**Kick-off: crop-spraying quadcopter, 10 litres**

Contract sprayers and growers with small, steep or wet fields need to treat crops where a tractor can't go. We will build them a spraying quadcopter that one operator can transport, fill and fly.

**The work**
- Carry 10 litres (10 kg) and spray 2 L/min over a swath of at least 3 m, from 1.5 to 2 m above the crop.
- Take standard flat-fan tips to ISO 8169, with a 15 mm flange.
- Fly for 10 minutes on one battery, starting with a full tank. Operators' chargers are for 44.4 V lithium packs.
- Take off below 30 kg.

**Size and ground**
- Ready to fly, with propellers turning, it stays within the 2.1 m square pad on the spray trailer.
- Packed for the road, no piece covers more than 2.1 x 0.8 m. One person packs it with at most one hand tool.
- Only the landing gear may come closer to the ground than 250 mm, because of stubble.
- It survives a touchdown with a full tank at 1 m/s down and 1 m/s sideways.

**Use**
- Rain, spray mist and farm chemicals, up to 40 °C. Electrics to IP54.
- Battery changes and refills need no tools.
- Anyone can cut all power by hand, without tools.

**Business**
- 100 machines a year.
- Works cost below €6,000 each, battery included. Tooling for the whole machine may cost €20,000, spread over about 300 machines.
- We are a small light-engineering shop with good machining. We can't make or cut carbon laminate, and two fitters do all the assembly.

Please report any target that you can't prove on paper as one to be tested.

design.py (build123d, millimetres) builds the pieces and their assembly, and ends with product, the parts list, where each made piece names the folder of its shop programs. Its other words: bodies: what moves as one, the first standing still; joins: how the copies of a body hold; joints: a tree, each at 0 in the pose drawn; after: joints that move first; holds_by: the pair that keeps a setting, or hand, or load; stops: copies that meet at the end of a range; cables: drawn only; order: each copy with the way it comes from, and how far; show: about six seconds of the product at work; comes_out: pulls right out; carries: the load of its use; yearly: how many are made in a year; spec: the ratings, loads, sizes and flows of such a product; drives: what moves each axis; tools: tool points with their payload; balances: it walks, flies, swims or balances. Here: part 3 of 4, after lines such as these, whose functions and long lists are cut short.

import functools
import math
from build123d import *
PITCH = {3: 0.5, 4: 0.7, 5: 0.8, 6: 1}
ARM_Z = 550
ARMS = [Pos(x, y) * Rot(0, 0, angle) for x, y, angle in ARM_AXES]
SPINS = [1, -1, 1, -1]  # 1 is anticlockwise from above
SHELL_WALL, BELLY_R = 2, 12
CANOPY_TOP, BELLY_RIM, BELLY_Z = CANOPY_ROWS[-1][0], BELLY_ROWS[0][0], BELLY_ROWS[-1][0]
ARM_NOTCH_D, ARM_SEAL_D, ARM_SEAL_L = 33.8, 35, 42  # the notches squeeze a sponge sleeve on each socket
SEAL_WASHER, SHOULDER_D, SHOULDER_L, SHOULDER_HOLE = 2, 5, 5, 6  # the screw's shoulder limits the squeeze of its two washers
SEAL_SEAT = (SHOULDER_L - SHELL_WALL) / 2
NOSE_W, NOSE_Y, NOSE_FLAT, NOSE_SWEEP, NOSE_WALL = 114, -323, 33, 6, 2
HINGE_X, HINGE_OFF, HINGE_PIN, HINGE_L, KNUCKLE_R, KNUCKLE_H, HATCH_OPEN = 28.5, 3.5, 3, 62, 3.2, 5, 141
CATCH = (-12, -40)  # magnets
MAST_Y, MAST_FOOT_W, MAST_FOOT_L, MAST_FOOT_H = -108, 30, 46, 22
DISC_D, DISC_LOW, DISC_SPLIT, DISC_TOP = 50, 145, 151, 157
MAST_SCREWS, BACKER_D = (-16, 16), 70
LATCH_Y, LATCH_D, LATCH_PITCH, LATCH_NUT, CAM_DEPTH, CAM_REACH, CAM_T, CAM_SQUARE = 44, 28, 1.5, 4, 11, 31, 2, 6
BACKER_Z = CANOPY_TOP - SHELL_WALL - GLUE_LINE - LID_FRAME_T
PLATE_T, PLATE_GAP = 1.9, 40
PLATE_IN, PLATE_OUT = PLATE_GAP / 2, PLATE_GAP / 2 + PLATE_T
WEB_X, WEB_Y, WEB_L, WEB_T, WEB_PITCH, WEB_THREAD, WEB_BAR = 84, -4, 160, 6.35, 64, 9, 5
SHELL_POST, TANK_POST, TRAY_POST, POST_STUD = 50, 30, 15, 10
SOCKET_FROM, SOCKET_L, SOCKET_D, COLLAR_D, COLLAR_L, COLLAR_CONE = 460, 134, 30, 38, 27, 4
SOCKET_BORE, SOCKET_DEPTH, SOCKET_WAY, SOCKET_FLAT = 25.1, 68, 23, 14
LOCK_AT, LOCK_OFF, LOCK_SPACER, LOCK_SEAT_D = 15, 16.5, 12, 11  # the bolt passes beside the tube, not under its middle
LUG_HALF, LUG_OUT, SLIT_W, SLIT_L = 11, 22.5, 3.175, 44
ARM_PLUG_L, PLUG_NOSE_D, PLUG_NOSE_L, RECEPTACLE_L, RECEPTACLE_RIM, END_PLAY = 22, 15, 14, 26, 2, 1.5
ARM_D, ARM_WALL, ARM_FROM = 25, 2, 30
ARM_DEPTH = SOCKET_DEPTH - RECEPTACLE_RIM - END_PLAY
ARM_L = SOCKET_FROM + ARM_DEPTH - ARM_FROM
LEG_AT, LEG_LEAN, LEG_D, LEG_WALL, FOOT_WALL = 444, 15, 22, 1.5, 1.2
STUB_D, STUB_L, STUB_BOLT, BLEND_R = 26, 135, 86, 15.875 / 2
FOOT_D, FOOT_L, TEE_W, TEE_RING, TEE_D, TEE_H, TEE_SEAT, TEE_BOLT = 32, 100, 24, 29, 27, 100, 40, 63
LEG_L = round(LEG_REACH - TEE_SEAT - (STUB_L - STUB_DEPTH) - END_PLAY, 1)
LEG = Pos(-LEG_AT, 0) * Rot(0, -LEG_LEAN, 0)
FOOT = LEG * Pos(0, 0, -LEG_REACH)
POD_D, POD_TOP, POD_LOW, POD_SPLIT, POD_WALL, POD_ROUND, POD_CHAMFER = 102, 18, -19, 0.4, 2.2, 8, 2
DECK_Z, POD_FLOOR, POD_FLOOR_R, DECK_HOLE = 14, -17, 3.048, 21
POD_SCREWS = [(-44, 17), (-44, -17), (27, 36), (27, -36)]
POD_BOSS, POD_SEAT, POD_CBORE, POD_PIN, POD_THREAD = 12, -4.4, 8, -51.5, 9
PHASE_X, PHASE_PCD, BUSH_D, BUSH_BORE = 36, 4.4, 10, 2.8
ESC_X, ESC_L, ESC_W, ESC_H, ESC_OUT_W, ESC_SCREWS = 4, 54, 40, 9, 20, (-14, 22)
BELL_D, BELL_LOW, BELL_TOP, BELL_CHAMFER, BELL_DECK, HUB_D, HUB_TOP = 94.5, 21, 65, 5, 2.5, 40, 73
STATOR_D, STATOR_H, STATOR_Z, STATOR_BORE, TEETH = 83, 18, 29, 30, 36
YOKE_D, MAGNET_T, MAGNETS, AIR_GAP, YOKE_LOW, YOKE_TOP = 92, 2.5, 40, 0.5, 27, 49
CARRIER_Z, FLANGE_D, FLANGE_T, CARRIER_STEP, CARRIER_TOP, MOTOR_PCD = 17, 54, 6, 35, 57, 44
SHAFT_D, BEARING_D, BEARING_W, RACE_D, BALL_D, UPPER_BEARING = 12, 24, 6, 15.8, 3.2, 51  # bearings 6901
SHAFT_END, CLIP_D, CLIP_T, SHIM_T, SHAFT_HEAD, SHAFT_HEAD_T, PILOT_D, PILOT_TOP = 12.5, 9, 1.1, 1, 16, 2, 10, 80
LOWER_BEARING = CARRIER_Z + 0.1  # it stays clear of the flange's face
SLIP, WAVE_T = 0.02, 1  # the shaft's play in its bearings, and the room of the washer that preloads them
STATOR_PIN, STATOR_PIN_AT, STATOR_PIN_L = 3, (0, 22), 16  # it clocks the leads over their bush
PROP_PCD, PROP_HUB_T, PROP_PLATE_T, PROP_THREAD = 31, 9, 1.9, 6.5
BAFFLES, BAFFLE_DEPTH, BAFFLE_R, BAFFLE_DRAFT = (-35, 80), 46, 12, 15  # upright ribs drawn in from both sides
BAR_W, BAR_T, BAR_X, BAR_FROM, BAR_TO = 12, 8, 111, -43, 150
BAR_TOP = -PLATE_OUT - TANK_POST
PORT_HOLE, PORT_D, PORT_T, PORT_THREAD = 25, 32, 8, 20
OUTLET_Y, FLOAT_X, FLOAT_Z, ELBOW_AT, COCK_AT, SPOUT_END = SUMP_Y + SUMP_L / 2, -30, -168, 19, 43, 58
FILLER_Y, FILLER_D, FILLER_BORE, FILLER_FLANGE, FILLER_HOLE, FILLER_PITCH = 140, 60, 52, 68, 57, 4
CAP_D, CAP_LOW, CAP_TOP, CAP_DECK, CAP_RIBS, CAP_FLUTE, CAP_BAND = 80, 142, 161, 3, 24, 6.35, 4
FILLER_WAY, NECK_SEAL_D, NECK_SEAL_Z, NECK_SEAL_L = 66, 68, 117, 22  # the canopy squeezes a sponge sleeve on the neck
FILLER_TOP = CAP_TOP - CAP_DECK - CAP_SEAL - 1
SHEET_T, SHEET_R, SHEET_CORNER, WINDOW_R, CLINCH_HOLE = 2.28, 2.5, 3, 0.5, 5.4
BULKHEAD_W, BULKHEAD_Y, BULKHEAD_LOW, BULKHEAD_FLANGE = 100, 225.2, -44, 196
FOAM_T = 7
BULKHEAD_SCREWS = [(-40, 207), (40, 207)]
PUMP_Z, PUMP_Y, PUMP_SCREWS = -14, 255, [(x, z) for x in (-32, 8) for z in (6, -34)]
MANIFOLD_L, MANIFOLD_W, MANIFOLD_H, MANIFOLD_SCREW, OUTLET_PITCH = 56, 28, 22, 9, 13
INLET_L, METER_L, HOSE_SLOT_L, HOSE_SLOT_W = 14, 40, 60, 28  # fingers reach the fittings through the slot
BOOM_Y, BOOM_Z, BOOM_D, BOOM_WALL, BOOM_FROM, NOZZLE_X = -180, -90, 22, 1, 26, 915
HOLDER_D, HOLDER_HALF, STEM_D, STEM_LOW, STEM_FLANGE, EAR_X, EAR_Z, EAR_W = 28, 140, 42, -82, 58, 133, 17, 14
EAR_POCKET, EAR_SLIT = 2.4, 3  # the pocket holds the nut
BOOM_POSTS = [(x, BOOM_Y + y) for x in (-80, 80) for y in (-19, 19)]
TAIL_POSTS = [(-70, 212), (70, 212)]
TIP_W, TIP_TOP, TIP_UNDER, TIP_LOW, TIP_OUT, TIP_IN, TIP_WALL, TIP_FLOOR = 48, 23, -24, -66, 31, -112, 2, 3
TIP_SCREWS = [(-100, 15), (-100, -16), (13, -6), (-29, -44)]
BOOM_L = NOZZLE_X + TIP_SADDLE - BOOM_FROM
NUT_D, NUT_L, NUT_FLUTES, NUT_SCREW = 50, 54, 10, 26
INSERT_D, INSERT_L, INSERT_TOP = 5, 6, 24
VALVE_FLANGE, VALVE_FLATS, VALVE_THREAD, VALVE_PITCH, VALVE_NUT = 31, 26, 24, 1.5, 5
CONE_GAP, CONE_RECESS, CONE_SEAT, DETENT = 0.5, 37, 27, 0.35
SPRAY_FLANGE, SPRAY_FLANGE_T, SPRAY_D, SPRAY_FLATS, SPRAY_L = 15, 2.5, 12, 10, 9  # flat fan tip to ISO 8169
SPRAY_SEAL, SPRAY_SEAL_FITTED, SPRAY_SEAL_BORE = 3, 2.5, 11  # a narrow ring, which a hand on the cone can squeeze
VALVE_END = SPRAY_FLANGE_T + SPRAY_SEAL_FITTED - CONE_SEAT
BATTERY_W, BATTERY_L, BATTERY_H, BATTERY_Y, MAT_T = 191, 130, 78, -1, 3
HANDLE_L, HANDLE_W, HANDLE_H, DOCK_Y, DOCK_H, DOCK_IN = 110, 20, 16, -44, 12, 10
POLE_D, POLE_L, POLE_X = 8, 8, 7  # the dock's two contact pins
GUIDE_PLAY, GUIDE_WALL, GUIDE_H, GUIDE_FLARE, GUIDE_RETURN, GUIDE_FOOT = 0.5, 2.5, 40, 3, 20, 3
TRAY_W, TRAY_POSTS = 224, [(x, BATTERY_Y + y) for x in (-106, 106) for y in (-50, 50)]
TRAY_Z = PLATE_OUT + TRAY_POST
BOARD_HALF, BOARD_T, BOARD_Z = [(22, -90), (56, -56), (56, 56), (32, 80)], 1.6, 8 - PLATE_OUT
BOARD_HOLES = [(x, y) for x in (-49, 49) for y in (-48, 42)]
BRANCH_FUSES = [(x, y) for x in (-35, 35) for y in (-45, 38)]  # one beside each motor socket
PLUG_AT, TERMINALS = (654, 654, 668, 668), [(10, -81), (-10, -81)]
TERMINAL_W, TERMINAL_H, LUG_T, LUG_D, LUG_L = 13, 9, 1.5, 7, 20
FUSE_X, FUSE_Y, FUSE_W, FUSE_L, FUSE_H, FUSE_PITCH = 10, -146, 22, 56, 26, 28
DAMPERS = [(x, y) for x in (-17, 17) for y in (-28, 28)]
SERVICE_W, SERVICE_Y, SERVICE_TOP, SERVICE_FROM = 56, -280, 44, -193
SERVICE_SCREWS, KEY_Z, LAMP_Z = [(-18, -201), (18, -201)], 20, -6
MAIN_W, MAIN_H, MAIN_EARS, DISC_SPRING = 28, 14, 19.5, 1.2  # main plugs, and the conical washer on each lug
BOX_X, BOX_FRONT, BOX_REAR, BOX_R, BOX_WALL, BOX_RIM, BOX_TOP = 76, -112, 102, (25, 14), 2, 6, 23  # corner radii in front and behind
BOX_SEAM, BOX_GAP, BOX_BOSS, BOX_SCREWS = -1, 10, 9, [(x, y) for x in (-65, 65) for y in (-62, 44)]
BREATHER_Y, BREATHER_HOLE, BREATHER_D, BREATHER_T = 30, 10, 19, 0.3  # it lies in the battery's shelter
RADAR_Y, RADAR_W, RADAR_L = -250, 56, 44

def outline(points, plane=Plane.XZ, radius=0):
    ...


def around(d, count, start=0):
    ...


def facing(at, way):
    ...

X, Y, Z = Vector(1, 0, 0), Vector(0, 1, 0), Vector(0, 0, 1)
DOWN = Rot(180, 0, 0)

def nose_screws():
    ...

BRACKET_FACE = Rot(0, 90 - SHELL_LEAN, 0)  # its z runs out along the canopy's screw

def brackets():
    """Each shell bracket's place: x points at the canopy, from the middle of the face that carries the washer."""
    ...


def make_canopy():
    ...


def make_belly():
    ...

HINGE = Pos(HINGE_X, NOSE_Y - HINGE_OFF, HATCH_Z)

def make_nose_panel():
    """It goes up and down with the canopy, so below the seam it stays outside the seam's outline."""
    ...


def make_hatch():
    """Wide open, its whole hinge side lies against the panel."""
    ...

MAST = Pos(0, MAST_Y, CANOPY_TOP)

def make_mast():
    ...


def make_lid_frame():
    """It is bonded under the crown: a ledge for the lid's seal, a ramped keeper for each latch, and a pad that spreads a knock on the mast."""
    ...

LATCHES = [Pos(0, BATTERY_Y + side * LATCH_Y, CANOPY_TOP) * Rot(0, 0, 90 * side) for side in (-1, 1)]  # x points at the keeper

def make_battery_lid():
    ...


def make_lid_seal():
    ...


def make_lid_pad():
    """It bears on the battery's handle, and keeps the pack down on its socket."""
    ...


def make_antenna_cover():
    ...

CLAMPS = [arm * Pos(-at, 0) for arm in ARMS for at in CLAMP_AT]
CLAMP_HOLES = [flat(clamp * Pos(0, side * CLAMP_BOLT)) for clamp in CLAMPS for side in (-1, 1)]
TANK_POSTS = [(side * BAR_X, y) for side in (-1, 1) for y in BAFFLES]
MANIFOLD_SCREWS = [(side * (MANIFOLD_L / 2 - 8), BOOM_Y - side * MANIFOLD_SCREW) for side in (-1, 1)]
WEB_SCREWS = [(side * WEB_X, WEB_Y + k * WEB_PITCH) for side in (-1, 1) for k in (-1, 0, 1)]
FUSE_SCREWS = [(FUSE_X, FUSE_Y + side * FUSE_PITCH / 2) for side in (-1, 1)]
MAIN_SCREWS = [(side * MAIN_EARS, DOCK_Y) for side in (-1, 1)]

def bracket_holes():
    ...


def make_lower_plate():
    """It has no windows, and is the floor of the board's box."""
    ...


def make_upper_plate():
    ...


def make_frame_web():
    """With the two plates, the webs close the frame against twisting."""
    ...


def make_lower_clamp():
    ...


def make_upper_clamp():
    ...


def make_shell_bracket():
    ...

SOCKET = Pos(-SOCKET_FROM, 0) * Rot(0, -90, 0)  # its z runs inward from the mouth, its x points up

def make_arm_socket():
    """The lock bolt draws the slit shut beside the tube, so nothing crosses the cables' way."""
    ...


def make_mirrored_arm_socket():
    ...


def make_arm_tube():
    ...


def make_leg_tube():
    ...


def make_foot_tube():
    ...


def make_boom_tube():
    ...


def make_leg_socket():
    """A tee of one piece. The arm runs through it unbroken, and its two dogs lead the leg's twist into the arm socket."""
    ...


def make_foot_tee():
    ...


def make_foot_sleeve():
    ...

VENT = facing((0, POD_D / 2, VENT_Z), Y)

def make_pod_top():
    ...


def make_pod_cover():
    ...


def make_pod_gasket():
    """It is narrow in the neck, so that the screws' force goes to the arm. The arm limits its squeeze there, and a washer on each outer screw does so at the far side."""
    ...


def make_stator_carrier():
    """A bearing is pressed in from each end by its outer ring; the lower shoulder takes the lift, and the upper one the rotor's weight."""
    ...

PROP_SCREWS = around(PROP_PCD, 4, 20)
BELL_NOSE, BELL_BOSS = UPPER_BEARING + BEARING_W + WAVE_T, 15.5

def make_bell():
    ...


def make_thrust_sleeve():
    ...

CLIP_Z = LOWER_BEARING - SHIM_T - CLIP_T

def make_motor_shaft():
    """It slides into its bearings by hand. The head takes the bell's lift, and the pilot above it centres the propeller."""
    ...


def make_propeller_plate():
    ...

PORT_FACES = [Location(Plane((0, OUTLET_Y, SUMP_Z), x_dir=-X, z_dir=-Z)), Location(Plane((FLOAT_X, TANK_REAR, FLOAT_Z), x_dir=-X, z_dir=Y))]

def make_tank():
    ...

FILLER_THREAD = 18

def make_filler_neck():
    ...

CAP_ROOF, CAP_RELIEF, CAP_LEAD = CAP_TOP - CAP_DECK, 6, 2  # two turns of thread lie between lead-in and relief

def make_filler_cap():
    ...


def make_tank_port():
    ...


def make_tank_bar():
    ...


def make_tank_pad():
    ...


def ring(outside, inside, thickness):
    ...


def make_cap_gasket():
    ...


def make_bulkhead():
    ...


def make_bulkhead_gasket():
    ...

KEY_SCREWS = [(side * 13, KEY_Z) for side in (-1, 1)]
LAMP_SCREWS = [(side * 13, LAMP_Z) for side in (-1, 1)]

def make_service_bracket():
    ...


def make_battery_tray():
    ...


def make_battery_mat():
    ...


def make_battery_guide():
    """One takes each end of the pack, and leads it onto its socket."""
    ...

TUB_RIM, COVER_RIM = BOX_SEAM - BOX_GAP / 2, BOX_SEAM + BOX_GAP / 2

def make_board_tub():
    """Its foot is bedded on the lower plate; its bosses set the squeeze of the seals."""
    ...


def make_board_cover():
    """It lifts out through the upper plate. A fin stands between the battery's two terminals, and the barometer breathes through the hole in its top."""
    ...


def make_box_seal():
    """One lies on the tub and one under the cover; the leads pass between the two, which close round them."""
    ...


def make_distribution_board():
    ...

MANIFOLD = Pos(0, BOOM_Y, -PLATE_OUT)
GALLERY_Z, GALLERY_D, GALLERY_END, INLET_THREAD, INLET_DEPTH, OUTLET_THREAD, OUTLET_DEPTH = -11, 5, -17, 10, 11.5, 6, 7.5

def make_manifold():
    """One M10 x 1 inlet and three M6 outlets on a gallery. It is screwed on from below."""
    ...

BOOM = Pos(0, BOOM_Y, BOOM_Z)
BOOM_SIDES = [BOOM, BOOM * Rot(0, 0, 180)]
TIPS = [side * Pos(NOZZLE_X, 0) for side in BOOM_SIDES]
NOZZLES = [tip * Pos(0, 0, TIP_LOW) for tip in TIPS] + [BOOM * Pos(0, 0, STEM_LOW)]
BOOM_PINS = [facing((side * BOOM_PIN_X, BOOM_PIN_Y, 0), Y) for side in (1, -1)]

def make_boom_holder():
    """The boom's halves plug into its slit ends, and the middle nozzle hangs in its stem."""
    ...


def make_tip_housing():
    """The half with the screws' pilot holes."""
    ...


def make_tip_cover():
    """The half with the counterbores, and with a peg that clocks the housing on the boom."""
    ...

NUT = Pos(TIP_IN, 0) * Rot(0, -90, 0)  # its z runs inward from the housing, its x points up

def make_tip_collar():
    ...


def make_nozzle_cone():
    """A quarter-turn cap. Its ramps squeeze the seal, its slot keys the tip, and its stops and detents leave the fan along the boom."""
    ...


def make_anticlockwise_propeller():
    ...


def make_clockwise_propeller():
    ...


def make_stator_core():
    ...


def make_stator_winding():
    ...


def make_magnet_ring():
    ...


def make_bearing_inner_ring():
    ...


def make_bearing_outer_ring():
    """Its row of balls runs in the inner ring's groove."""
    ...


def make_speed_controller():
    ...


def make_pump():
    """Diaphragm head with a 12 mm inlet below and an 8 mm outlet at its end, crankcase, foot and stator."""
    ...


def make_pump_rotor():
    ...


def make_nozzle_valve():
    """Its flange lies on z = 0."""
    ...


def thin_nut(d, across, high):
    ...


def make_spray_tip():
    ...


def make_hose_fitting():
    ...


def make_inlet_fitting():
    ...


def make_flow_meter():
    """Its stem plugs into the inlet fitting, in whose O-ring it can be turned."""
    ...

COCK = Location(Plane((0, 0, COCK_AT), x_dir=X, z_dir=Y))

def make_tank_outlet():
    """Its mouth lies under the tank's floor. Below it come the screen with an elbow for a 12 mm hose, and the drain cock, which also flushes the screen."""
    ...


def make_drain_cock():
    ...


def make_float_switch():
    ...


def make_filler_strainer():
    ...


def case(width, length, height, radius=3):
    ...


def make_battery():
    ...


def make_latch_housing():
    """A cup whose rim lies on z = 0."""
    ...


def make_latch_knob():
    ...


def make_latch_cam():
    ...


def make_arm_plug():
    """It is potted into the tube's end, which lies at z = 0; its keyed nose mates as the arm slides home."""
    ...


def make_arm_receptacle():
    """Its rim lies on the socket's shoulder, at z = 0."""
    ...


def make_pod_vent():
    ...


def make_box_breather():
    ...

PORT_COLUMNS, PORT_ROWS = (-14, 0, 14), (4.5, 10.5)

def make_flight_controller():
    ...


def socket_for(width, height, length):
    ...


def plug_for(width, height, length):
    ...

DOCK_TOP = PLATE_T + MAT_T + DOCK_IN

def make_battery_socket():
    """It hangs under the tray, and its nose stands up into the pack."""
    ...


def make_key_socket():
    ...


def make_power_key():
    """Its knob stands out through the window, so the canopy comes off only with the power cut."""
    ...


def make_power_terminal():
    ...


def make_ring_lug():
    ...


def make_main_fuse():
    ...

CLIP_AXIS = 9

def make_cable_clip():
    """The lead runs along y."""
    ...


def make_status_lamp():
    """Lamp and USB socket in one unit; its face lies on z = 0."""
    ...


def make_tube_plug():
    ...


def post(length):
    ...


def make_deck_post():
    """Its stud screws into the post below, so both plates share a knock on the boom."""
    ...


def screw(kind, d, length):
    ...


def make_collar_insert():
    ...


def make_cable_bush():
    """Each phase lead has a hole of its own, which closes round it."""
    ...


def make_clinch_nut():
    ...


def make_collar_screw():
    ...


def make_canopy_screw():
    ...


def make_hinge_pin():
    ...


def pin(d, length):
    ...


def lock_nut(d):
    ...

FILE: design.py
def e_clip(groove, outside, thickness):
    with BuildPart() as clip:
        add(ring(outside, groove, thickness))
        mouth = [(0, 0.42 * groove), (groove / 3, 0.42 * groove), (outside, 0.7 * groove)]
        extrude(outline([(x, -y) for x, y in mouth] + mouth[::-1], Plane.XY), amount=thickness, mode=Mode.SUBTRACT)
    return clip.part


# ---------------------------------------------------------------- places

BODY = Pos(0, 0, ARM_Z)
PODS = [BODY * arm for arm in ARMS]
ALONG_ARM = Rot(0, -90, 0)  # z inward along the arm, x up
BOLT_SIDES = [Rot(-90 * spin, 0, 0) for spin in SPINS]  # the leg bolts' heads face the middle
BOARD_TOP = BOARD_Z + BOARD_T
PLUGS = [arm * Pos(-at, 0, BOARD_TOP) for arm, at in zip(ARMS, PLUG_AT)]
PUMP = Pos(0, PUMP_Y, PUMP_Z)
OUTLET, FLOAT = [face * Pos(0, 0, PORT_T + 1.2) for face in PORT_FACES]
METER = MANIFOLD * Pos(MANIFOLD_L / 2 + INLET_L, 0, GALLERY_Z) * Rot(0, 90, 0)
KEY = Location(Plane((MAIN_H / 2, SERVICE_Y + 13, KEY_Z), x_dir=-Y, z_dir=-X))
BATTERY_Z = TRAY_Z + PLATE_T + MAT_T
CONTROLLER_Z = BOARD_TOP + 8
LUG_Z = BOARD_TOP + TERMINAL_H
MODULES, RADIO = [(37.5, -152), (-32, -146)], (-56, -258)  # power module, receiver and its antenna
LOWER_CLIPS, UPPER_CLIPS = [(-44, -196), (56, -196), (-60, 180), (60, 180)], [(26, -185)]


def at(points, z, turn=Rot(0, 0, 0)):
    return [BODY * Pos(x, y, z) * turn for x, y in points]


def on_pods(*places):
    return [pod * place for pod in PODS for place in places]


def copies(places, piece):
    return [place * piece for place in places]


if __name__ == "__main__":
    leg_bolts = [(pod * place * side, d / 2) for pod, side in zip(PODS, BOLT_SIDES) for place, d in ((LEG * Pos(0, 0, -STUB_BOLT), STUB_D), (FOOT * Pos(0, 0, TEE_BOLT), TEE_D))]
    foot_ends = on_pods(FOOT * Rot(90, 0, 0), FOOT * Rot(-90, 0, 0))
    ear_bolts = [BODY * BOOM * Location(Plane((side * EAR_X, 0, EAR_Z), x_dir=Z, z_dir=-Y)) for side in (-1, 1)]
    shell_bolts = [BODY * b * BRACKET_FACE for b in brackets()]
    inner_screws = [BODY * p.location * Pos(0, 0, -SHELL_WALL) * DOWN for p in nose_screws()]
    seal_washer = ring(10, SHOULDER_D, SEAL_WASHER)
    bearings = on_pods(Pos(0, 0, LOWER_BEARING), Pos(0, 0, UPPER_BEARING))
    lock_seats = [pod * Pos(-SOCKET_FROM - LOCK_AT, -spin * LOCK_OFF, -LUG_HALF) * DOWN for pod, spin in zip(PODS, SPINS)]
    latches, boom_pins = [BODY * latch for latch in LATCHES], [BODY * BOOM * place for place in BOOM_PINS]
    assembly = Compound(children=[
        BODY * Pos(0, 0, -PLATE_OUT) * make_lower_plate(),  # Lower plate-1
        BODY * Pos(0, 0, PLATE_IN) * make_upper_plate(),  # Upper plate-1
        *copies([BODY * Location(Plane.YZ) * Pos(WEB_Y, 0, side * WEB_X - WEB_T / 2) for side in (-1, 1)], make_frame_web()),  # Frame web
        *copies(at(WEB_SCREWS, -PLATE_OUT, DOWN) + at(WEB_SCREWS, PLATE_OUT), screw("ISO7380", 3, 10)),  # Web screw
        *copies([BODY * c * DOWN for c in CLAMPS], make_lower_clamp()),  # Lower clamp
        *copies([BODY * c for c in CLAMPS], make_upper_clamp()),  # Upper clamp
        *copies(at(CLAMP_HOLES, -PLATE_OUT, DOWN), screw("ISO7380", 4, 10)),  # Lower clamp screw
        *copies(at(CLAMP_HOLES, PLATE_OUT), screw("ISO4762", 4, 30)),  # Upper clamp screw
        *copies(on_pods(SOCKET)[1::2], make_arm_socket()),  # Arm socket
        *copies(on_pods(SOCKET)[::2], make_mirrored_arm_socket()),  # Mirrored arm socket
        *copies(on_pods(SOCKET * Pos(0, 0, SOCKET_DEPTH)), make_arm_receptacle()),  # Arm receptacle
        *copies(lock_seats, ring(10, 6.4, LOCK_SPACER)),  # Lock spacer
        *copies([seat * Pos(0, 0, LOCK_SPACER) for seat in lock_seats], screw("ISO4762", 6, 35)),  # Lock bolt
        *copies(on_pods(SOCKET * Pos(0, 0, COLLAR_L + 0.5)), ring(ARM_SEAL_D, SOCKET_D - 1, ARM_SEAL_L)),  # Arm seal
        *copies([BODY * b for b in brackets()], make_shell_bracket()),  # Shell bracket
        *copies(at(bracket_holes(), PLATE_IN, DOWN), screw("ISO7380", 3, 8)),  # Bracket screw

        *copies(on_pods(Pos(-ARM_FROM, 0) * ALONG_ARM), make_arm_tube()),  # Arm tube
        *copies(on_pods(SOCKET * Pos(0, 0, ARM_DEPTH)), make_arm_plug()),  # Arm plug
        *copies(on_pods(Pos(-LEG_AT, 0)), make_leg_socket()),  # Leg socket
        *copies(on_pods(FOOT * Pos(0, 0, TEE_SEAT)), make_leg_tube()),  # Leg tube
        *copies(on_pods(FOOT), make_foot_tee()),  # Foot tee
        *copies(on_pods(FOOT * Rot(90, 0, 0) * Pos(0, 0, -FOOT_L / 2)), make_foot_tube()),  # Foot tube
        *copies([end * Pos(0, 0, TEE_W / 2) for end in foot_ends], make_foot_sleeve()),  # Foot sleeve
        *copies([end * Pos(0, 0, FOOT_L / 2) for end in foot_ends], make_tube_plug()),  # Tube plug

        *copies([bolt * Pos(0, 0, r) for bolt, r in leg_bolts], ring(12, 4.3, 1)),  # Leg washer
        *copies([bolt * Pos(0, 0, r + 1) for bolt, r in leg_bolts], screw("ISO7380", 4, 35)),  # Leg bolt
        *copies([bolt * Pos(0, 0, -r) * DOWN for bolt, r in leg_bolts], lock_nut(4)),  # Leg nut

        *copies(PODS, make_pod_top()),  # Pod top
        *copies(PODS, make_pod_cover()),  # Pod cover
        *copies(on_pods(Pos(0, 0, -0.5)), make_pod_gasket()),  # Pod gasket
        *copies(on_pods(*[Pos(x, y, -POD_SPLIT) for x, y in POD_SCREWS[2:]]), ring(9, 4.3, 2 * POD_SPLIT)),  # Pod washer
        *copies(on_pods(*[Pos(x, y, POD_SEAT) * DOWN for x, y in POD_SCREWS]), screw("ISO4762", 4, 12)),  # Pod screw
        *copies(on_pods(Pos(POD_PIN, 0, POD_TOP)), screw("ISO7380", 4, 8)),  # Pod pin screw
        *copies(on_pods(Pos(PHASE_X, 0, POD_TOP)), make_cable_bush()),  # Cable bush
        *copies(on_pods(VENT), make_pod_vent()),  # Pod vent
        *copies(on_pods(Pos(ESC_X, 0, POD_FLOOR)), make_speed_controller()),  # Speed controller
        *copies(on_pods(*[Pos(x, 0, POD_LOW) * DOWN for x in ESC_SCREWS]), screw("ISO7380", 3, 6)),  # Controller screw
        *copies(PODS, make_stator_carrier()),  # Stator carrier
        *copies(on_pods(Pos(*STATOR_PIN_AT, CARRIER_Z + 0.5)), pin(STATOR_PIN, STATOR_PIN_L)),  # Stator pin
        *copies(on_pods(*[Pos(x, y, DECK_Z) * DOWN for x, y in around(MOTOR_PCD, 4, 45)]), screw("ISO7380", 4, 10)),  # Motor screw
        *copies(on_pods(Pos(0, 0, STATOR_Z)), make_stator_core()),  # Stator core
        *copies(on_pods(Pos(0, 0, STATOR_Z)), make_stator_winding()),  # Stator winding
        *copies(bearings, make_bearing_outer_ring()),  # Bearing outer ring
        *copies(bearings, make_bearing_inner_ring()),  # Bearing inner ring
        *copies(on_pods(Pos(0, 0, BELL_NOSE - WAVE_T)), ring(RACE_D, SHAFT_D + 0.1, WAVE_T)),  # Wave washer
        *copies(PODS, make_bell()),  # Bell
        *copies(on_pods(Pos(0, 0, YOKE_LOW)), make_magnet_ring()),  # Magnet ring
        *copies(PODS, make_motor_shaft()),  # Motor shaft
        *copies(on_pods(Pos(0, 0, BELL_NOSE)), make_thrust_sleeve()),  # Thrust sleeve
        *copies(on_pods(Pos(0, 0, LOWER_BEARING - SHIM_T)), ring(15, SHAFT_D + 0.1, SHIM_T)),  # Shaft shim
        *copies(on_pods(Pos(0, 0, CLIP_Z)), e_clip(CLIP_D, 18.5, CLIP_T)),  # Shaft clip
        *copies(on_pods(Pos(0, 0, HUB_TOP))[::2], make_anticlockwise_propeller()),  # Anticlockwise propeller
        *copies(on_pods(Pos(0, 0, HUB_TOP))[1::2], make_clockwise_propeller()),  # Clockwise propeller
        *copies(on_pods(Pos(0, 0, HUB_TOP + PROP_HUB_T)), make_propeller_plate()),  # Propeller plate
        *copies(on_pods(*[Pos(x, y, HUB_TOP + PROP_HUB_T + PROP_PLATE_T) for x, y in PROP_SCREWS]), screw("ISO4762", 3, 16)),  # Propeller screw

        BODY * Pos(0, 0, BOARD_Z) * make_distribution_board(),  # Distribution board-1
        *copies(at(BOARD_HOLES, -PLATE_OUT), ring(4.2, 3, 8)),  # Board standoff
        *copies(at(BOARD_HOLES, BOARD_TOP), screw("ISO7380", 3, 6)),  # Board screw
        *copies([BODY * plug for plug in PLUGS], socket_for(16, 8, 16)),  # Motor socket
        *copies([BODY * plug * Pos(16, 0) for plug in PLUGS], plug_for(16, 8, 12)),  # Motor plug
        *copies(at(TERMINALS, BOARD_TOP), make_power_terminal()),  # Power terminal
        *copies(at(BRANCH_FUSES, BOARD_TOP), case(9, 14, 5, 2)),  # Branch fuse
        *copies(at(TERMINALS, LUG_Z), make_ring_lug()),  # Ring lug
        *copies(at(TERMINALS, LUG_Z + LUG_T), ring(11, 5.3, DISC_SPRING)),  # Terminal washer
        *copies(at(TERMINALS, LUG_Z + LUG_T + DISC_SPRING), screw("ISO7380", 5, 10)),  # Terminal screw
        BODY * make_board_tub(),  # Board tub-1
        BODY * make_board_cover(),  # Board cover-1
        BODY * Pos(0, BREATHER_Y, BOX_TOP) * make_box_breather(),  # Box breather-1
        *copies([BODY * Pos(0, 0, z) for z in (BOX_SEAM - FOAM_T, BOX_SEAM)], make_box_seal()),  # Box seal
        *copies(at(BOX_SCREWS, COVER_RIM), screw("TAPPING", 2.9, 16)),  # Box screw
        BODY * Pos(FUSE_X, FUSE_Y, -PLATE_IN) * make_main_fuse(),  # Main fuse-1
        *copies(at(FUSE_SCREWS, -PLATE_OUT, DOWN), screw("ISO7380", 3, 8)),  # Fuse screw
        *copies(at(LOWER_CLIPS, -PLATE_IN) + at(UPPER_CLIPS, PLATE_OUT), make_cable_clip()),  # Cable clip
        *copies(at(DAMPERS, BOARD_TOP), ring(9, 3, CONTROLLER_Z - BOARD_TOP)),  # Damper
        BODY * Pos(0, 0, CONTROLLER_Z) * make_flight_controller(),  # Flight controller-1
        at(MODULES, -PLATE_IN)[0] * case(30, 38, 14),  # Power module-1
        at(MODULES, -PLATE_IN)[1] * case(26, 40, 12),  # Receiver-1
        BODY * make_service_bracket(),  # Service bracket-1
        *copies(at(SERVICE_SCREWS, SHEET_T - PLATE_IN) + at(BULKHEAD_SCREWS, PLATE_OUT + SHEET_T), screw("ISO7380", 4, 8)),  # Sheet screw
        *copies(at(SERVICE_SCREWS, -PLATE_OUT, DOWN) + at(MANIFOLD_SCREWS, -PLATE_IN) + at(BULKHEAD_SCREWS, PLATE_IN, DOWN), make_clinch_nut()),  # Sheet nut
        BODY * KEY * make_key_socket(),  # Key socket-1
        BODY * KEY * Pos(20, 0) * make_power_key(),  # Power key-1
        BODY * Pos(0, SERVICE_Y, LAMP_Z) * Rot(90, 0, 0) * make_status_lamp(),  # Status lamp-1
        *copies([BODY * facing((x, SERVICE_Y - SHEET_T, z), -Y) for x, z in KEY_SCREWS + LAMP_SCREWS] + at(MAIN_SCREWS, TRAY_Z + PLATE_T), screw("ISO7380", 3, 6)),  # Socket screw
        BODY * Pos(0, DOCK_Y, TRAY_Z) * make_battery_socket(),  # Battery socket-1
        *copies(at([(-POLE_X, DOCK_Y), (POLE_X, DOCK_Y)], TRAY_Z + 2 - DOCK_H), pin(POLE_D, DOCK_H - 2 + DOCK_TOP + POLE_L)),  # Dock contact
        *copies(at(TRAY_POSTS, PLATE_OUT), post(TRAY_POST)),  # Tray post
        *copies(at(TRAY_POSTS, PLATE_IN, DOWN), screw("ISO7380", 4, 8)),  # Tray screw
        BODY * Pos(0, 0, TRAY_Z) * make_battery_tray(),  # Battery tray-1
        BODY * Pos(0, 0, TRAY_Z + PLATE_T) * make_battery_mat(),  # Battery mat-1
        BODY * Pos(0, BATTERY_Y, BATTERY_Z) * make_battery(),  # Battery-1
        *copies([BODY * Pos(0, BATTERY_Y, TRAY_Z + PLATE_T) * Rot(0, 0, turn) for turn in (0, 180)], make_battery_guide()),  # Battery guide
        *copies(at(TRAY_POSTS, TRAY_Z + PLATE_T + GUIDE_FOOT), screw("ISO7380", 4, 12)),  # Guide screw

        BODY * make_tank(),  # Tank-1
        BODY * Pos(0, FILLER_Y) * make_filler_neck(),  # Filler neck-1
        BODY * Pos(0, FILLER_Y, FILLER_TOP) * make_filler_strainer(),  # Filler strainer-1
        BODY * Pos(0, FILLER_Y) * make_filler_cap(),  # Filler cap-1
        BODY * Pos(0, FILLER_Y, CAP_ROOF - 2) * make_cap_gasket(),  # Cap gasket-1
        BODY * Pos(0, FILLER_Y, NECK_SEAL_Z) * ring(NECK_SEAL_D, FILLER_D - 1, NECK_SEAL_L),  # Neck seal-1
        *copies([BODY * face for face in PORT_FACES], make_tank_port()),  # Tank port
        *copies([BODY * face * Pos(0, 0, PORT_T - 0.15) for face in PORT_FACES], ring(26, PORT_THREAD, 1.5)),  # Port washer
        BODY * OUTLET * make_tank_outlet(),  # Tank outlet-1
        BODY * OUTLET * COCK * make_drain_cock(),  # Drain cock-1
        BODY * FLOAT * make_float_switch(),  # Float switch-1
        *copies(at([(-BAR_X, 0), (BAR_X, 0)], BAR_TOP), make_tank_bar()),  # Tank bar
        *copies(at([(0, y) for y in BAFFLES], -PLATE_OUT - FOAM_T), make_tank_pad()),  # Tank pad
        *copies(at(TANK_POSTS, BAR_TOP), post(TANK_POST)),  # Tank post
        *copies(at(TANK_POSTS, BAR_TOP - BAR_T, DOWN), screw("ISO4762", 4, 16)),  # Bar screw
        *copies(at(BOOM_POSTS + TAIL_POSTS, -PLATE_OUT - SHELL_POST), post(SHELL_POST)),  # Shell post
        *copies(at(BOOM_POSTS, -PLATE_IN), make_deck_post()),  # Deck post
        *copies(at(TANK_POSTS + TAIL_POSTS, -PLATE_IN) + at(BOOM_POSTS, PLATE_OUT), screw("ISO7380", 4, 10)),  # Post screw
        BODY * make_bulkhead(),  # Bulkhead-1
        BODY * Pos(0, BULKHEAD_Y, -PLATE_OUT + PLATE_T / 2) * Rot(90, 0, 0) * make_bulkhead_gasket(),  # Bulkhead gasket-1
        BODY * PUMP * make_pump(),  # Pump-1
        BODY * PUMP * make_pump_rotor(),  # Pump rotor-1
        *copies([BODY * facing((x, BULKHEAD_Y, z), -Y) for x, z in PUMP_SCREWS], screw("ISO7380", 4, 8)),  # Pump screw
        BODY * MANIFOLD * make_manifold(),  # Manifold-1
        *copies(at(MANIFOLD_SCREWS, -PLATE_OUT - MANIFOLD_H, DOWN), screw("ISO4762", 4, 30)),  # Manifold screw
        BODY * METER * Pos(0, 0, -INLET_L) * make_inlet_fitting(),  # Inlet fitting-1
        BODY * METER * make_flow_meter(),  # Flow meter-1
        *copies([BODY * MANIFOLD * Pos(k * OUTLET_PITCH, 0, -MANIFOLD_H) * DOWN for k in (-1, 0, 1)], make_hose_fitting()),  # Hose fitting

        BODY * make_belly(),  # Belly-1
        BODY * Pos(0, RADAR_Y, BELLY_Z + SHELL_WALL) * case(RADAR_W, RADAR_L, 16),  # Height radar-1
        BODY * Pos(*RADIO, BELLY_Z + SHELL_WALL) * case(12, 36, 2.5, 2),  # Radio antenna-1
        *copies(at(TAIL_POSTS, BELLY_Z, DOWN) + at(BOOM_POSTS, BELLY_Z - 8, DOWN), ring(9, 4.3, 0.8)),  # Belly washer
        *copies(at(TAIL_POSTS, BELLY_Z - 0.8, DOWN), screw("ISO7380", 4, 10)),  # Belly screw
        BODY * BOOM * make_boom_holder(),  # Boom holder-1
        *copies(at(BOOM_POSTS, BELLY_Z - 8.8, DOWN), screw("ISO4762", 4, 20)),  # Holder screw
        *copies([bolt * Pos(0, 0, EAR_W / 2) for bolt in ear_bolts], screw("ISO4762", 3, 16)),  # Pinch screw
        *copies([bolt * Pos(0, 0, EAR_POCKET - EAR_W / 2) * DOWN for bolt in ear_bolts], lock_nut(3)),  # Pinch nut
        *copies(boom_pins, make_collar_insert()),  # Boom insert
        *copies(boom_pins, screw("ISO7380", 4, 12)),  # Boom pin screw
        *copies([BODY * side * Pos(BOOM_FROM, 0) * Rot(0, 90, 0) for side in BOOM_SIDES], make_boom_tube()),  # Boom tube
        *copies([BODY * tip for tip in TIPS], make_tip_housing()),  # Tip housing
        *copies([BODY * tip for tip in TIPS], make_tip_cover()),  # Tip cover
        *copies([BODY * tip * facing((x, 4, z), Y) for tip in TIPS for x, z in TIP_SCREWS], screw("TAPPING", 2.9, 13)),  # Tip screw
        *copies([BODY * tip * NUT for tip in TIPS], make_tip_collar()),  # Tip collar
        *copies([BODY * tip * Pos(TIP_IN - NUT_SCREW, 0, INSERT_TOP) for tip in TIPS], make_collar_insert()),  # Collar insert
        *copies([BODY * tip * Pos(TIP_IN - NUT_SCREW, 0, BOOM_D / 2 + 16) for tip in TIPS], make_collar_screw()),  # Collar screw
        *copies([BODY * nozzle * Pos(0, 0, TIP_FLOOR) for nozzle in NOZZLES], make_nozzle_valve()),  # Nozzle valve
        *copies([BODY * nozzle * Pos(0, 0, -VALVE_NUT) for nozzle in NOZZLES], thin_nut(VALVE_THREAD, 30, VALVE_NUT)),  # Valve nut
        *copies([BODY * nozzle * Pos(0, 0, VALVE_END - (SPRAY_SEAL + SPRAY_SEAL_FITTED) / 2) for nozzle in NOZZLES], ring(SPRAY_FLANGE, SPRAY_SEAL_BORE, SPRAY_SEAL)),  # Tip seal
        *copies([BODY * nozzle * Pos(0, 0, -CONE_SEAT) for nozzle in NOZZLES], make_spray_tip()),  # Spray tip
        *copies([BODY * nozzle for nozzle in NOZZLES], make_nozzle_cone()),  # Nozzle cone

        BODY * make_canopy(),  # Canopy-1
        *copies([bolt * Pos(0, 0, z + (SEAL_SEAT - SEAL_WASHER) / 2) for z in (0, SHELL_WALL + SEAL_SEAT) for bolt in shell_bolts], seal_washer),  # Seal washer
        *copies([bolt * Pos(0, 0, SHOULDER_L) for bolt in shell_bolts], make_canopy_screw()),  # Canopy screw
        BODY * make_nose_panel(),  # Nose panel-1
        *copies(inner_screws, screw("TAPPING", 2.9, 9.5)),  # Panel screw
        BODY * make_hatch(),  # Hatch-1
        BODY * HINGE * Pos(0, 0, HINGE_L / 2) * make_hinge_pin(),  # Hinge pin-1
        BODY * HINGE * Pos(0, 0, -HINGE_L / 2 - 1) * e_clip(2.3, 6, 0.6),  # Hinge clip-1
        *copies([BODY * facing((CATCH[0], NOSE_Y + y, CATCH[1]), Y) for y in (0, -3)], pin(6, 3)),  # Magnet
        BODY * MAST * make_mast(),  # Mast-1
        *copies(at([(0, MAST_Y + y) for y in MAST_SCREWS], BACKER_Z, DOWN), screw("TAPPING", 2.9, 16)),  # Mast screw
        BODY * MAST * Pos(0, 0, DISC_LOW + 2.5) * case(27, 27, 6),  # Satellite antenna-1
        BODY * MAST * make_antenna_cover(),  # Antenna cover-1
        BODY * make_lid_frame(),  # Lid frame-1
        BODY * make_lid_seal(),  # Lid seal-1
        BODY * make_battery_lid(),  # Battery lid-1
        BODY * Pos(0, BATTERY_Y, CANOPY_TOP - SHELL_WALL - FOAM_T) * make_lid_pad(),  # Lid pad-1
        *copies(latches, make_latch_housing()),  # Latch housing
        *copies(latches, make_latch_knob()),  # Latch knob
        *copies(latches, make_latch_cam()),  # Latch cam
        *copies([latch * Pos(0, 0, -SHELL_WALL - LATCH_NUT) for latch in latches], thin_nut(LATCH_D, 34, LATCH_NUT)),  # Latch nut
        *copies([latch * Pos(0, 0, -CAM_DEPTH - CAM_T) * DOWN for latch in latches], screw("ISO7380", 4, 6)),  # Cam screw
    ])


# ---------------------------------------------------------------- product

def xyz(v):
    return [round(c, 3) for c in v]


def spot(place, *point):
    return xyz((place * Pos(*point)).position)


def way(place, direction):
    return xyz((place * Pos(direction)).position - place.position)


def some(name, count=1, start=0):
    return [f"{name}-{k + 1}" for k in range(start, start + count)]


def of(arm, name, count=1):
    return some(name, count, arm * count)


def put(names, direction=None, travel=20, **more):
    names = [names] if isinstance(names, str) else names
    return {"put": names, **({"from": xyz(direction), "travel": travel} if direction else {}), **more}


def group(name, *steps):
    return {"group": name, "steps": list(steps)}


def pairs(first, second, kind):
    """Joins each copy of the first list to its share of the second."""
    return [[name, second[k * len(second) // len(first)], kind] for k, name in enumerate(first)]


def made(name, material, finish, **more):
    return {name: {"folder": name.lower().replace(" ", "_"), "material": material, "finish": finish, **more}}


def bought(name, what, finish=None, grams=None, **more):
    return {name: {"bought": what, **({"finish": finish} if finish else {}), **({"grams": grams} if grams else {}), **more}}


def thread(d, start, end, male=False, pitch=None):
    return {"male": male, "d": d, "pitch": pitch or PITCH[d], "from": list(start), "to": list(end)}


def cable(d, finish, *corners, place=BODY):
    """Straight runs between the corners, joined by bends of a little over three diameters' radius."""
    points = [Vector(c) for c in corners]
    runs = [(b - a).normalized() for a, b in zip(points, points[1:])]
    through = [(points[0], runs[0])]
    for corner, before, after in zip(points[1:], runs, runs[1:]):
        lead = max(3.1 * d * math.tan(math.radians(before.get_angle(after)) / 2), 2)
        through += [(corner - before * lead, before), (corner + after * lead, after)]
    return {"d": d, "finish": finish, "through": [["frame", spot(place, *p), way(place, run)] for p, run in through + [(points[-1], runs[-1])]]}


def port(column, row, end):
    """The last two corners of a lead that ends in the flight controller; end is -1 at the nose."""
    return [(PORT_COLUMNS[column], end * y, CONTROLLER_Z + PORT_ROWS[row]) for y in (50, 32)]


def rotor(k):
    blades = ("Anticlockwise propeller", "Clockwise propeller")[k % 2]
    return [*[f"{name}-{k + 1}" for name in ("Bell", "Magnet ring", "Motor shaft", "Thrust sleeve", "Wave washer", "Shaft shim", "Shaft clip", "Propeller plate")],
            *of(k, "Bearing inner ring", 2), *of(k, "Propeller screw", 4), f"{blades}-{k // 2 + 1}"]


def socket_steps(k):
    pod, n = PODS[k], k + 1
    return [group(f"socket {n}", put(SOCKETS[k]), put(f"Arm receptacle-{n}", way(pod, X), 100), put(f"Arm seal-{n}", way(pod, -X), 115)), put(f"@socket {n}", Z, 30),
            put(f"Motor plug-{n}", path=[way(pod, X * 7.5), [0, 0, 40]])]


def arm_steps(k):
    pod, n = PODS[k], k + 1
    down_leg, head = way(pod * LEG, -Z), Vector(way(pod * BOLT_SIDES[k], Z))
    bearing = lambda j, side: put([of(k, f"Bearing {part} ring", 2)[j] for part in ("outer", "inner")], side, 10)
    return [
        group(f"rotor {n}", put(f"Bell-{n}"), put(f"Magnet ring-{n}", -Z, 35), put(f"Motor shaft-{n}", Z, 65), put(f"Thrust sleeve-{n}", -Z, 55), put(f"Wave washer-{n}", -Z, 50)),
        group(f"motor {n}", put(f"Stator carrier-{n}"), bearing(0, -Z), bearing(1, Z), put(f"Stator pin-{n}", Z, 45), put([f"Stator core-{n}", f"Stator winding-{n}"], Z, 35),
              put(f"@rotor {n}", Z, 50), put(f"Shaft shim-{n}", -Z, 8), put(f"Shaft clip-{n}", way(pod, -X), 60)),
        group(f"pod {n}", put(f"Pod top-{n}"), put(f"Cable bush-{n}", Z, 8), put(f"Pod vent-{n}", way(pod, Y), 8), put(f"@motor {n}", Z, 10), put(of(k, "Motor screw", 4), -Z, 26)),
        group(f"cover {n}", put(f"Pod cover-{n}"), put(f"Speed controller-{n}", Z), put(of(k, "Controller screw", 2), -Z, 10)),
        group(f"foot {n}", put(f"Foot tee-{n}"), put(f"Foot tube-{n}", way(pod, Y), 70),
              *[put(of(k, name, 2)[j], way(pod, Y * (2 * j - 1)), travel) for name, travel in (("Foot sleeve", 45), ("Tube plug", 12)) for j in (0, 1)]),
        group(f"arm {n}", put(f"Arm tube-{n}"), put(f"Leg socket-{n}", way(pod, -X), 135), put(f"Arm plug-{n}", way(pod, -X), 25),
              put(f"@pod {n}", Z), put(f"Pod pin screw-{n}", Z, 10), put(f"Pod gasket-{n}", -Z), put(of(k, "Pod washer", 2), -Z), put(f"@cover {n}", -Z, 25), put(of(k, "Pod screw", 4), -Z, 30),
              put(f"Leg tube-{n}", down_leg, 75), put(f"@foot {n}", down_leg, 65), put(of(k, "Leg washer", 2), head, 5),
              put(of(k, "Leg bolt", 2), head, 38), put(of(k, "Leg nut", 2), -head, 10)),
        put(f"@arm {n}", way(pod, X), SOCKET_DEPTH + PLUG_NOSE_L), put(f"Lock spacer-{n}", -Z), put(f"Lock bolt-{n}", -Z, 38)]


def boom_steps(k):
    n, out, back = k + 1, way(BOOM_SIDES[k], X), Vector(way(BOOM_SIDES[k], Y))
    return [group(f"boom {n}", put(f"Tip housing-{n}"), put(f"Nozzle valve-{n}", back, 30), put(f"Boom tube-{n}", back), put(f"Tip cover-{n}", back, 25),
                  put(of(k, "Tip screw", 4), back, 35), put(f"Valve nut-{n}", -Z, 25), put(f"Tip collar-{n}", -Vector(out), BOOM_L), put(f"Collar insert-{n}", Z), put(f"Collar screw-{n}", Z)),
            put(f"@boom {n}", out, HOLDER_HALF)]


def cone_steps(k):
    n = k + 1
    return [group(f"cone {n}", put(f"Nozzle cone-{n}"), put(f"Spray tip-{n}", Z, 40), put(f"Tip seal-{n}", Z, 30)),
            put(f"@cone {n}", -Z, 30, turn={"at": spot(BODY * NOZZLES[k], 0, 0, 0), "axis": [0, 0, 1], "angle": -90})]


ALUMINIUM, SHEET, NYLON, ACETAL, CARBON = "aluminium 6061-T6", "aluminium 5052-H32", "PA12", "acetal (POM)", "carbon fibre"
BLACK, WHITE, GREY, RUBBER, PLASTIC = "#18181a anodised", "#f2f2f2 paint", "#5a5c60 anodised", "black rubber", "#1c1c1e plastic"
RED, YELLOW, SIGNAL, HOSE = "red rubber", "#e8b020 plastic", "grey rubber", "#3a78c8 plastic"
DARK_STEEL, STAINLESS = "#202022 stainless steel", "stainless steel 304"
STATOR = "wound outrunner stator 8318, 36 teeth, 120 rpm/V, 44.4 V 70 A"
PUMP_UNIT = "diaphragm pump with brushless motor and driver, 44.4 V 60 W, 3.5 L/min, 4 bar, IP67"
OUTLET_UNIT = "tank outlet M20 x 1.5 with screen, swivel elbow for a 12 mm hose and quarter-turn drain cock"
LATCH_UNIT = "sealed quarter-turn latch M28 x 1.5 with a wing knob and sprung detent"
DOCK_UNIT = "sealed anti-spark docking socket with two sprung pins, 150 A, 300 A peak"
PEAK_THRUST, PEAK_RPM = 145, 4100  # newtons of one rotor; four lift 2.1 times the 28 kg at take-off
SOCKETS = [f"{('Mirrored arm socket', 'Arm socket')[k % 2]}-{k // 2 + 1}" for k in range(4)]
LID_LIFT, BATTERY_LIFT, LATCHES_OPEN = 260, 130, {"latch 1": 90, "latch 2": 90}
PLUG_Z, LEAD_Z, DOCK_Z, ELBOW_Z = BOARD_TOP + 4, LUG_Z + LUG_D / 2, TRAY_Z - DOCK_H / 2, spot(OUTLET, 0, 0, ELBOW_AT)[2]
SEAM_Z, BOX_OUT, BOX_IN = BOX_SEAM + 1, BOX_FRONT - 6, BOX_FRONT + BOX_RIM + 5  # where the leads pass the box's seals
ARM_LEADS, RECEPTACLE_X = [(4.5, RED, 5.2, -2), (4.5, RUBBER, -5.2, -2), (2.5, SIGNAL, 0, 1.5)], -SOCKET_FROM - SOCKET_DEPTH - RECEPTACLE_L  # d, finish, y, z
LOW_CLIP, HIGH_CLIP, LEAD_X, LUG_Y = CLIP_AXIS - PLATE_IN, CLIP_AXIS + PLATE_OUT, TERMINALS[0][0], TERMINALS[0][1] - LUG_L

product = {
    "name": "Crop-spraying quadcopter, 10 litres",
    "yearly": 100,
    "pieces": {
        **made("Canopy", "ASA", "#f2f2f2 plastic"), **made("Belly", "ASA", "#f2f2f2 plastic"),
        **made("Nose panel", NYLON, WHITE), **made("Hatch", NYLON, WHITE), **made("Mast", NYLON, WHITE), **made("Antenna cover", NYLON, WHITE),
        **made("Lid frame", NYLON, "#f2f2f2 plastic"), **made("Battery lid", NYLON, WHITE), **made("Lid pad", "foam", RUBBER), **made("Battery guide", NYLON, PLASTIC),
        **made("Board tub", NYLON, PLASTIC), **made("Board cover", NYLON, PLASTIC), **made("Box seal", "foam", RUBBER),
        **made("Lower plate", ALUMINIUM, BLACK), **made("Upper plate", ALUMINIUM, BLACK), **made("Frame web", ALUMINIUM, BLACK), **made("Battery tray", ALUMINIUM, BLACK),
        **made("Lower clamp", ALUMINIUM, BLACK), **made("Upper clamp", ALUMINIUM, BLACK), **made("Shell bracket", ALUMINIUM, "aluminium"),
        **made("Arm socket", ALUMINIUM, WHITE), **made("Mirrored arm socket", ALUMINIUM, WHITE), **made("Leg socket", ALUMINIUM, BLACK),
        **made("Foot tube", ALUMINIUM, BLACK), **made("Foot tee", NYLON, PLASTIC), **made("Foot sleeve", "rubber EPDM", "#4a1618 rubber"),
        **made("Pod top", ALUMINIUM, BLACK), **made("Pod cover", ALUMINIUM, BLACK), **made("Pod gasket", "silicone", RUBBER),
        **made("Stator carrier", ALUMINIUM, "aluminium"), **made("Thrust sleeve", ALUMINIUM, "aluminium"),
        **made("Bell", ALUMINIUM, GREY), **made("Motor shaft", "stainless steel 303", "stainless steel"), **made("Propeller plate", ALUMINIUM, GREY),
        **made("Tank", "HDPE", "#d8d8d6 plastic"), **made("Tank port", "HDPE", "#d8d8d6 plastic"), **made("Tank bar", ALUMINIUM, "aluminium"), **made("Tank pad", "foam", RUBBER),
        **made("Filler neck", "HDPE", "#f2f2f2 plastic", threads=[thread(FILLER_D, (0, 0, FILLER_TOP), (0, 0, FILLER_TOP - FILLER_THREAD), True, FILLER_PITCH)]),
        **made("Filler cap", "PP", "#f2f2f2 plastic", threads=[thread(FILLER_D, (0, 0, CAP_LOW + CAP_LEAD), (0, 0, CAP_ROOF - CAP_RELIEF), False, FILLER_PITCH)]),
        **made("Cap gasket", "rubber EPDM", RUBBER),
        **made("Bulkhead", SHEET, "aluminium"), **made("Bulkhead gasket", "foam", RUBBER), **made("Service bracket", SHEET, "aluminium"), **made("Battery mat", "rubber EPDM", RUBBER),
        **made("Manifold", ALUMINIUM, GREY), **made("Boom holder", NYLON, PLASTIC), **made("Boom tube", ALUMINIUM, BLACK),
        **made("Tip housing", NYLON, PLASTIC), **made("Tip cover", NYLON, PLASTIC), **made("Tip collar", NYLON, PLASTIC), **made("Nozzle cone", NYLON, "#a81c20 plastic"),
        **made("Distribution board", "FR4", "#141414 plastic"),

        **bought("Anticlockwise propeller", "carbon propeller 31 x 10 in, anticlockwise from above", "#2a2a2c plastic", 125, material=CARBON),
        **bought("Clockwise propeller", "carbon propeller 31 x 10 in, clockwise from above", "#2a2a2c plastic", 125, material=CARBON),
        # A touchdown at 1 m/s, with as much drift, puts 115 N m on a leg's root: 260 MPa in the leg, 130 in the tee; the dogs and the clamp hold 185 N m.
        **bought("Arm tube", f"roll-wrapped carbon tube 25 x 21, cut to {ARM_L} and drilled", "#18181a plastic", 112, material=CARBON),
        **bought("Leg tube", f"roll-wrapped carbon tube 22 x 19, cut to {LEG_L} and drilled", "#18181a plastic", 65, material=CARBON),
        **bought("Arm plug", "sealed blind-mate plug, 2 poles of 90 A and 4 signal pins, 60 V", PLASTIC, 14),
        **bought("Arm receptacle", "sealed blind-mate receptacle, 2 poles of 90 A and 4 signal pins, 60 V", PLASTIC, 16),
        **bought("Lock spacer", "spacer 6.4 x 10 x 12", BLACK, material=ALUMINIUM), **bought("Pod vent", "snap-in membrane vent 5, IP67", PLASTIC, 0.2, material="TPE"),
        **bought("Stator core", STATOR, "#4a7a3a paint", 215, material="electrical steel M270-35A"), **bought("Stator winding", STATOR, "copper", 115, material="copper"),
        **bought("Magnet ring", "outrunner rotor ring 8318, 40 magnets N42SH", "steel", 150, material="mild steel S235"),
        **bought("Bearing outer ring", "BEARING 6901"), **bought("Bearing inner ring", "BEARING 6901"), **bought("Shaft clip", "DIN6799 9", "stainless steel"),
        # The bearings are sealed (2RS), with C3 clearance. The wave washer preloads them with 40 N, and is drawn flat in its room; each rotor is balanced to G2.5
        **bought("Shaft shim", "shim washer 12 x 15 x 1", "stainless steel", material=STAINLESS), **bought("Stator pin", "ISO2338 3x16", "stainless steel"),
        **bought("Wave washer", "crest-to-crest wave washer 12.1 x 15.8 x 0.25, two turns of 3.5 waves, 1.8 high when free", "stainless steel", 0.3, material="stainless spring steel 301"),
        **bought("Speed controller", "potted brushless speed controller 12S 44.4 V 80 A, with current limit and telemetry", "#303034 plastic", 70,
                 threads=[thread(3, (x - ESC_X, 0, 0), (x - ESC_X, 0, 6)) for x in ESC_SCREWS]),
        **bought("Battery", "hard-cased lithium polymer battery 12S 44.4 V 16 Ah 25C, with protection board, thermistor, handle and docking plug", "#2850a0 plastic", 4000),
        **bought("Latch housing", LATCH_UNIT, "#f2f2f2 plastic", 4, material="PA6", threads=[thread(LATCH_D, (0, 0, 0), (0, 0, 2 - CAM_DEPTH), True, LATCH_PITCH)]),
        **bought("Latch knob", LATCH_UNIT, "#f2f2f2 plastic", 2, material="PA6", threads=[thread(4, (0, 0, -CAM_DEPTH - CAM_T), (0, 0, -6))]),
        **bought("Latch cam", "flat latch cam, 31 long, for a 6 mm square", "stainless steel", material=STAINLESS),
        **bought("Latch nut", "thin nut M28 x 1.5", "#f2f2f2 plastic", material="PA6", threads=[thread(LATCH_D, (0, 0, 0), (0, 0, LATCH_NUT), False, LATCH_PITCH)]),
        **bought("Lid seal", "self-adhesive sponge rubber strip 5 x 3", RUBBER, 3, material="foam"),
        **bought("Battery socket", DOCK_UNIT, YELLOW, 14, material="PA6", threads=[thread(3, (x, 0, 0), (x, 0, -6)) for x, _ in MAIN_SCREWS]),
        **bought("Dock contact", DOCK_UNIT, "brass", 9, material="brass C360"),
        **bought("Key socket", "sealed anti-spark panel socket, 150 A, 300 A peak", YELLOW, 18, threads=[thread(3, (13, 0, MAIN_H / 2 + x), (7, 0, MAIN_H / 2 + x)) for x, _ in KEY_SCREWS]),
        **bought("Power key", "isolating loop key (main switch and stop), 150 A, 300 A peak", "#c02020 plastic", 18),
        **bought("Main fuse", "MIDI fuse 200 A 58 V in a sealed 200 A holder", PLASTIC, 45, threads=[thread(3, (0, y - FUSE_Y, 0), (0, y - FUSE_Y, 8)) for _, y in FUSE_SCREWS]),
        **bought("Motor socket", "board socket XT60PW-F, 45 A, 60 A peak", YELLOW, 5, material="brass C360"), **bought("Motor plug", "plug XT60-M, 45 A, 60 A peak", YELLOW, 4),
        **bought("Power terminal", "solder-in power terminal M5, 25 pins on a 2.54 grid, 240 A", "brass", 13, material="brass C360",
                 threads=[thread(5, (0, 0, TERMINAL_H), (0, 0, 0.5))]),
        **bought("Branch fuse", "solder-in fuse 60 A 75 V DC", "#e8e8e0 plastic", 2, material="brass C360"),
        **bought("Terminal washer", "conical spring washer DIN 6796 M5", "stainless steel", material="stainless spring steel 301"),
        **bought("Ring lug", "crimp lug 10 mm2, M5", "tin", 4, material="copper"), **bought("Cable clip", "self-adhesive cable clip 4", PLASTIC, 1, material="PA6"),
        **bought("Flight controller", "sealed flight controller with gyros, accelerometers and barometer, 5 V 2 W", "#26262a paint", 85),
        **bought("Box breather", "self-adhesive membrane vent 19, water-repellent, IP54, 5 L/min at 1 kPa", PLASTIC, 0.1, material="PET"),
        **bought("Damper", "self-adhesive damping pad 9 x 8", "#4080d0 rubber", 1, material="rubber CR"),
        **bought("Power module", "potted power module, 44.4 V to 5 V 3 A, with fuse", "#26262a paint", 30), **bought("Receiver", "sealed radio receiver 2.4 GHz, 5 V 0.5 W", PLASTIC, 15),
        **bought("Radio antenna", "self-adhesive dipole 2.4 GHz", PLASTIC, 2),
        **bought("Satellite antenna", "satellite receiver with patch antenna and compass, 5 V 0.3 W", "#c8b898 plastic", 16),
        **bought("Height radar", "radar altimeter 24 GHz, 5 V 1.5 W, IP67", PLASTIC, 45),
        **bought("Status lamp", "status lamp with USB socket, 5 V 0.5 W", "#30a050 plastic", 8, threads=[thread(3, (x, 0, 0), (x, 0, -7)) for x, _ in LAMP_SCREWS]),
        **bought("Pump", PUMP_UNIT, PLASTIC, 290, threads=[thread(4, (x, BULKHEAD_Y + SHEET_T - PUMP_Y, z - PUMP_Z), (x, BULKHEAD_Y + SHEET_T + 8 - PUMP_Y, z - PUMP_Z)) for x, z in PUMP_SCREWS]),
        **bought("Pump rotor", PUMP_UNIT, "#b02020 paint", 50),
        **bought("Flow meter", "turbine flow meter 0.3 to 6 L/min, 5 V, with an 8 mm stem", "#d8d8d0 plastic", 18),
        **bought("Inlet fitting", "push-in fitting M10 x 1 with its O-ring, for an 8 mm stem", PLASTIC, 4, material=ACETAL,
                 threads=[thread(INLET_THREAD, (0, 0, 0), (0, 0, -8), True, 1)]),
        **bought("Hose fitting", "push-in fitting M6 with its seal, for a 6 mm hose", "stainless steel", 4, threads=[thread(OUTLET_THREAD, (0, 0, 0), (0, 0, -OUTLET_THREAD), True, 1)]),
        **bought("Tank outlet", OUTLET_UNIT, PLASTIC, 32, material="PP", threads=[thread(PORT_THREAD, (0, 0, 0), (0, 0, -10), True, 1.5)]),
        **bought("Drain cock", OUTLET_UNIT, PLASTIC, 4, material="PP"),
        **bought("Float switch", "float switch M20 x 1.5, 5 V", "#e8e8e0 plastic", 14, material="PP", threads=[thread(PORT_THREAD, (0, 0, 0), (0, 0, -10), True, 1.5)]),
        **bought("Port washer", "sealing washer 20 x 26 x 1.5", RUBBER, material="rubber EPDM"),
        **bought("Filler strainer", "filler strainer basket 51 x 60", "#e0e0d8 plastic", 9, material="PP"),
        **bought("Nozzle valve", "bulkhead nozzle body M24 x 1.5 with bayonet and anti-drip valve, for a 6 mm hose", PLASTIC, 24, material="PP",
                 threads=[thread(VALVE_THREAD, (0, 0, 0), (0, 0, -TIP_FLOOR - VALVE_NUT - 1), True, VALVE_PITCH)]),
        **bought("Valve nut", "thin nut M24 x 1.5", PLASTIC, material="PP", threads=[thread(VALVE_THREAD, (0, 0, 0), (0, 0, VALVE_NUT), False, VALVE_PITCH)]),
        **bought("Spray tip", "flat fan spray tip 110-015 to ISO 8169, 0.68 L/min at 4 bar", "#a81c20 plastic", 2, material=ACETAL),
        **bought("Tip seal", "sealing washer 11 x 15 x 3", RUBBER, material="rubber FKM"), **bought("Seal washer", "sealing washer 5 x 10 x 2", "white rubber", material="rubber EPDM"),
        **bought("Arm seal", "sponge rubber tube 29 x 35, 42 long", "white rubber", 4, material="foam"),
        **bought("Neck seal", "sponge rubber tube 59 x 68, 22 long", "white rubber", 6, material="foam"),
        **bought("Cable bush", "push-in sealing bush 10, with three holes for 3 mm leads", RUBBER, material="rubber EPDM"),
        **bought("Tube plug", "ribbed tube plug 22", PLASTIC, 3, material="TPE"), **bought("Magnet", "MAGNET 6x3"),
        **bought("Hinge pin", "headed pin 3 x 64 with a clip groove", DARK_STEEL, material=STAINLESS), **bought("Hinge clip", "DIN6799 2.3", DARK_STEEL),
        **bought("Board standoff", "STANDOFF M3x8"),
        **bought("Canopy screw", "low-head shoulder screw 5 x 5, M4", "stainless steel", material=STAINLESS, threads=[thread(4, (0, 0, -SHOULDER_L), (0, 0, -SHOULDER_L - 8), True)]),
        **bought("Leg washer", "large washer ISO 7093 M4", "stainless steel", material=STAINLESS),
        **{name: {"bought": f"hexagon spacer M4 x {length}", "finish": "aluminium", "material": ALUMINIUM,
                  "threads": [thread(4, (0, 0, 0), (0, 0, min(length / 2, 12))), thread(4, (0, 0, length), (0, 0, length - min(length / 2, 12)))]}
           for name, length in (("Tray post", TRAY_POST), ("Tank post", TANK_POST), ("Shell post", SHELL_POST))},
        **bought("Deck post", "hexagon spacer M4 x 40, male and female", "aluminium", material=ALUMINIUM,
                 threads=[thread(4, (0, 0, 0), (0, 0, -POST_STUD), True), thread(4, (0, 0, PLATE_GAP), (0, 0, PLATE_GAP - 12))]),
        # Each machine screw that has no lock nut is bought with a nylon locking patch
        **bought("Lock bolt", "ISO4762 M6x35", DARK_STEEL), **bought("Propeller screw", "ISO4762 M3x16", DARK_STEEL),
        **bought("Pinch screw", "ISO4762 M3x16", DARK_STEEL), **bought("Pinch nut", "ISO10511 M3", DARK_STEEL),
        **bought("Collar insert", "INSERT M4x6"), **bought("Collar screw", "ISO4026 M4x16", DARK_STEEL), **bought("Pod pin screw", "ISO7380 M4x8", DARK_STEEL),
        **bought("Tip screw", "TAPPING 2.9x13", DARK_STEEL), **bought("Boom insert", "INSERT M4x6"), **bought("Boom pin screw", "ISO7380 M4x12", DARK_STEEL),
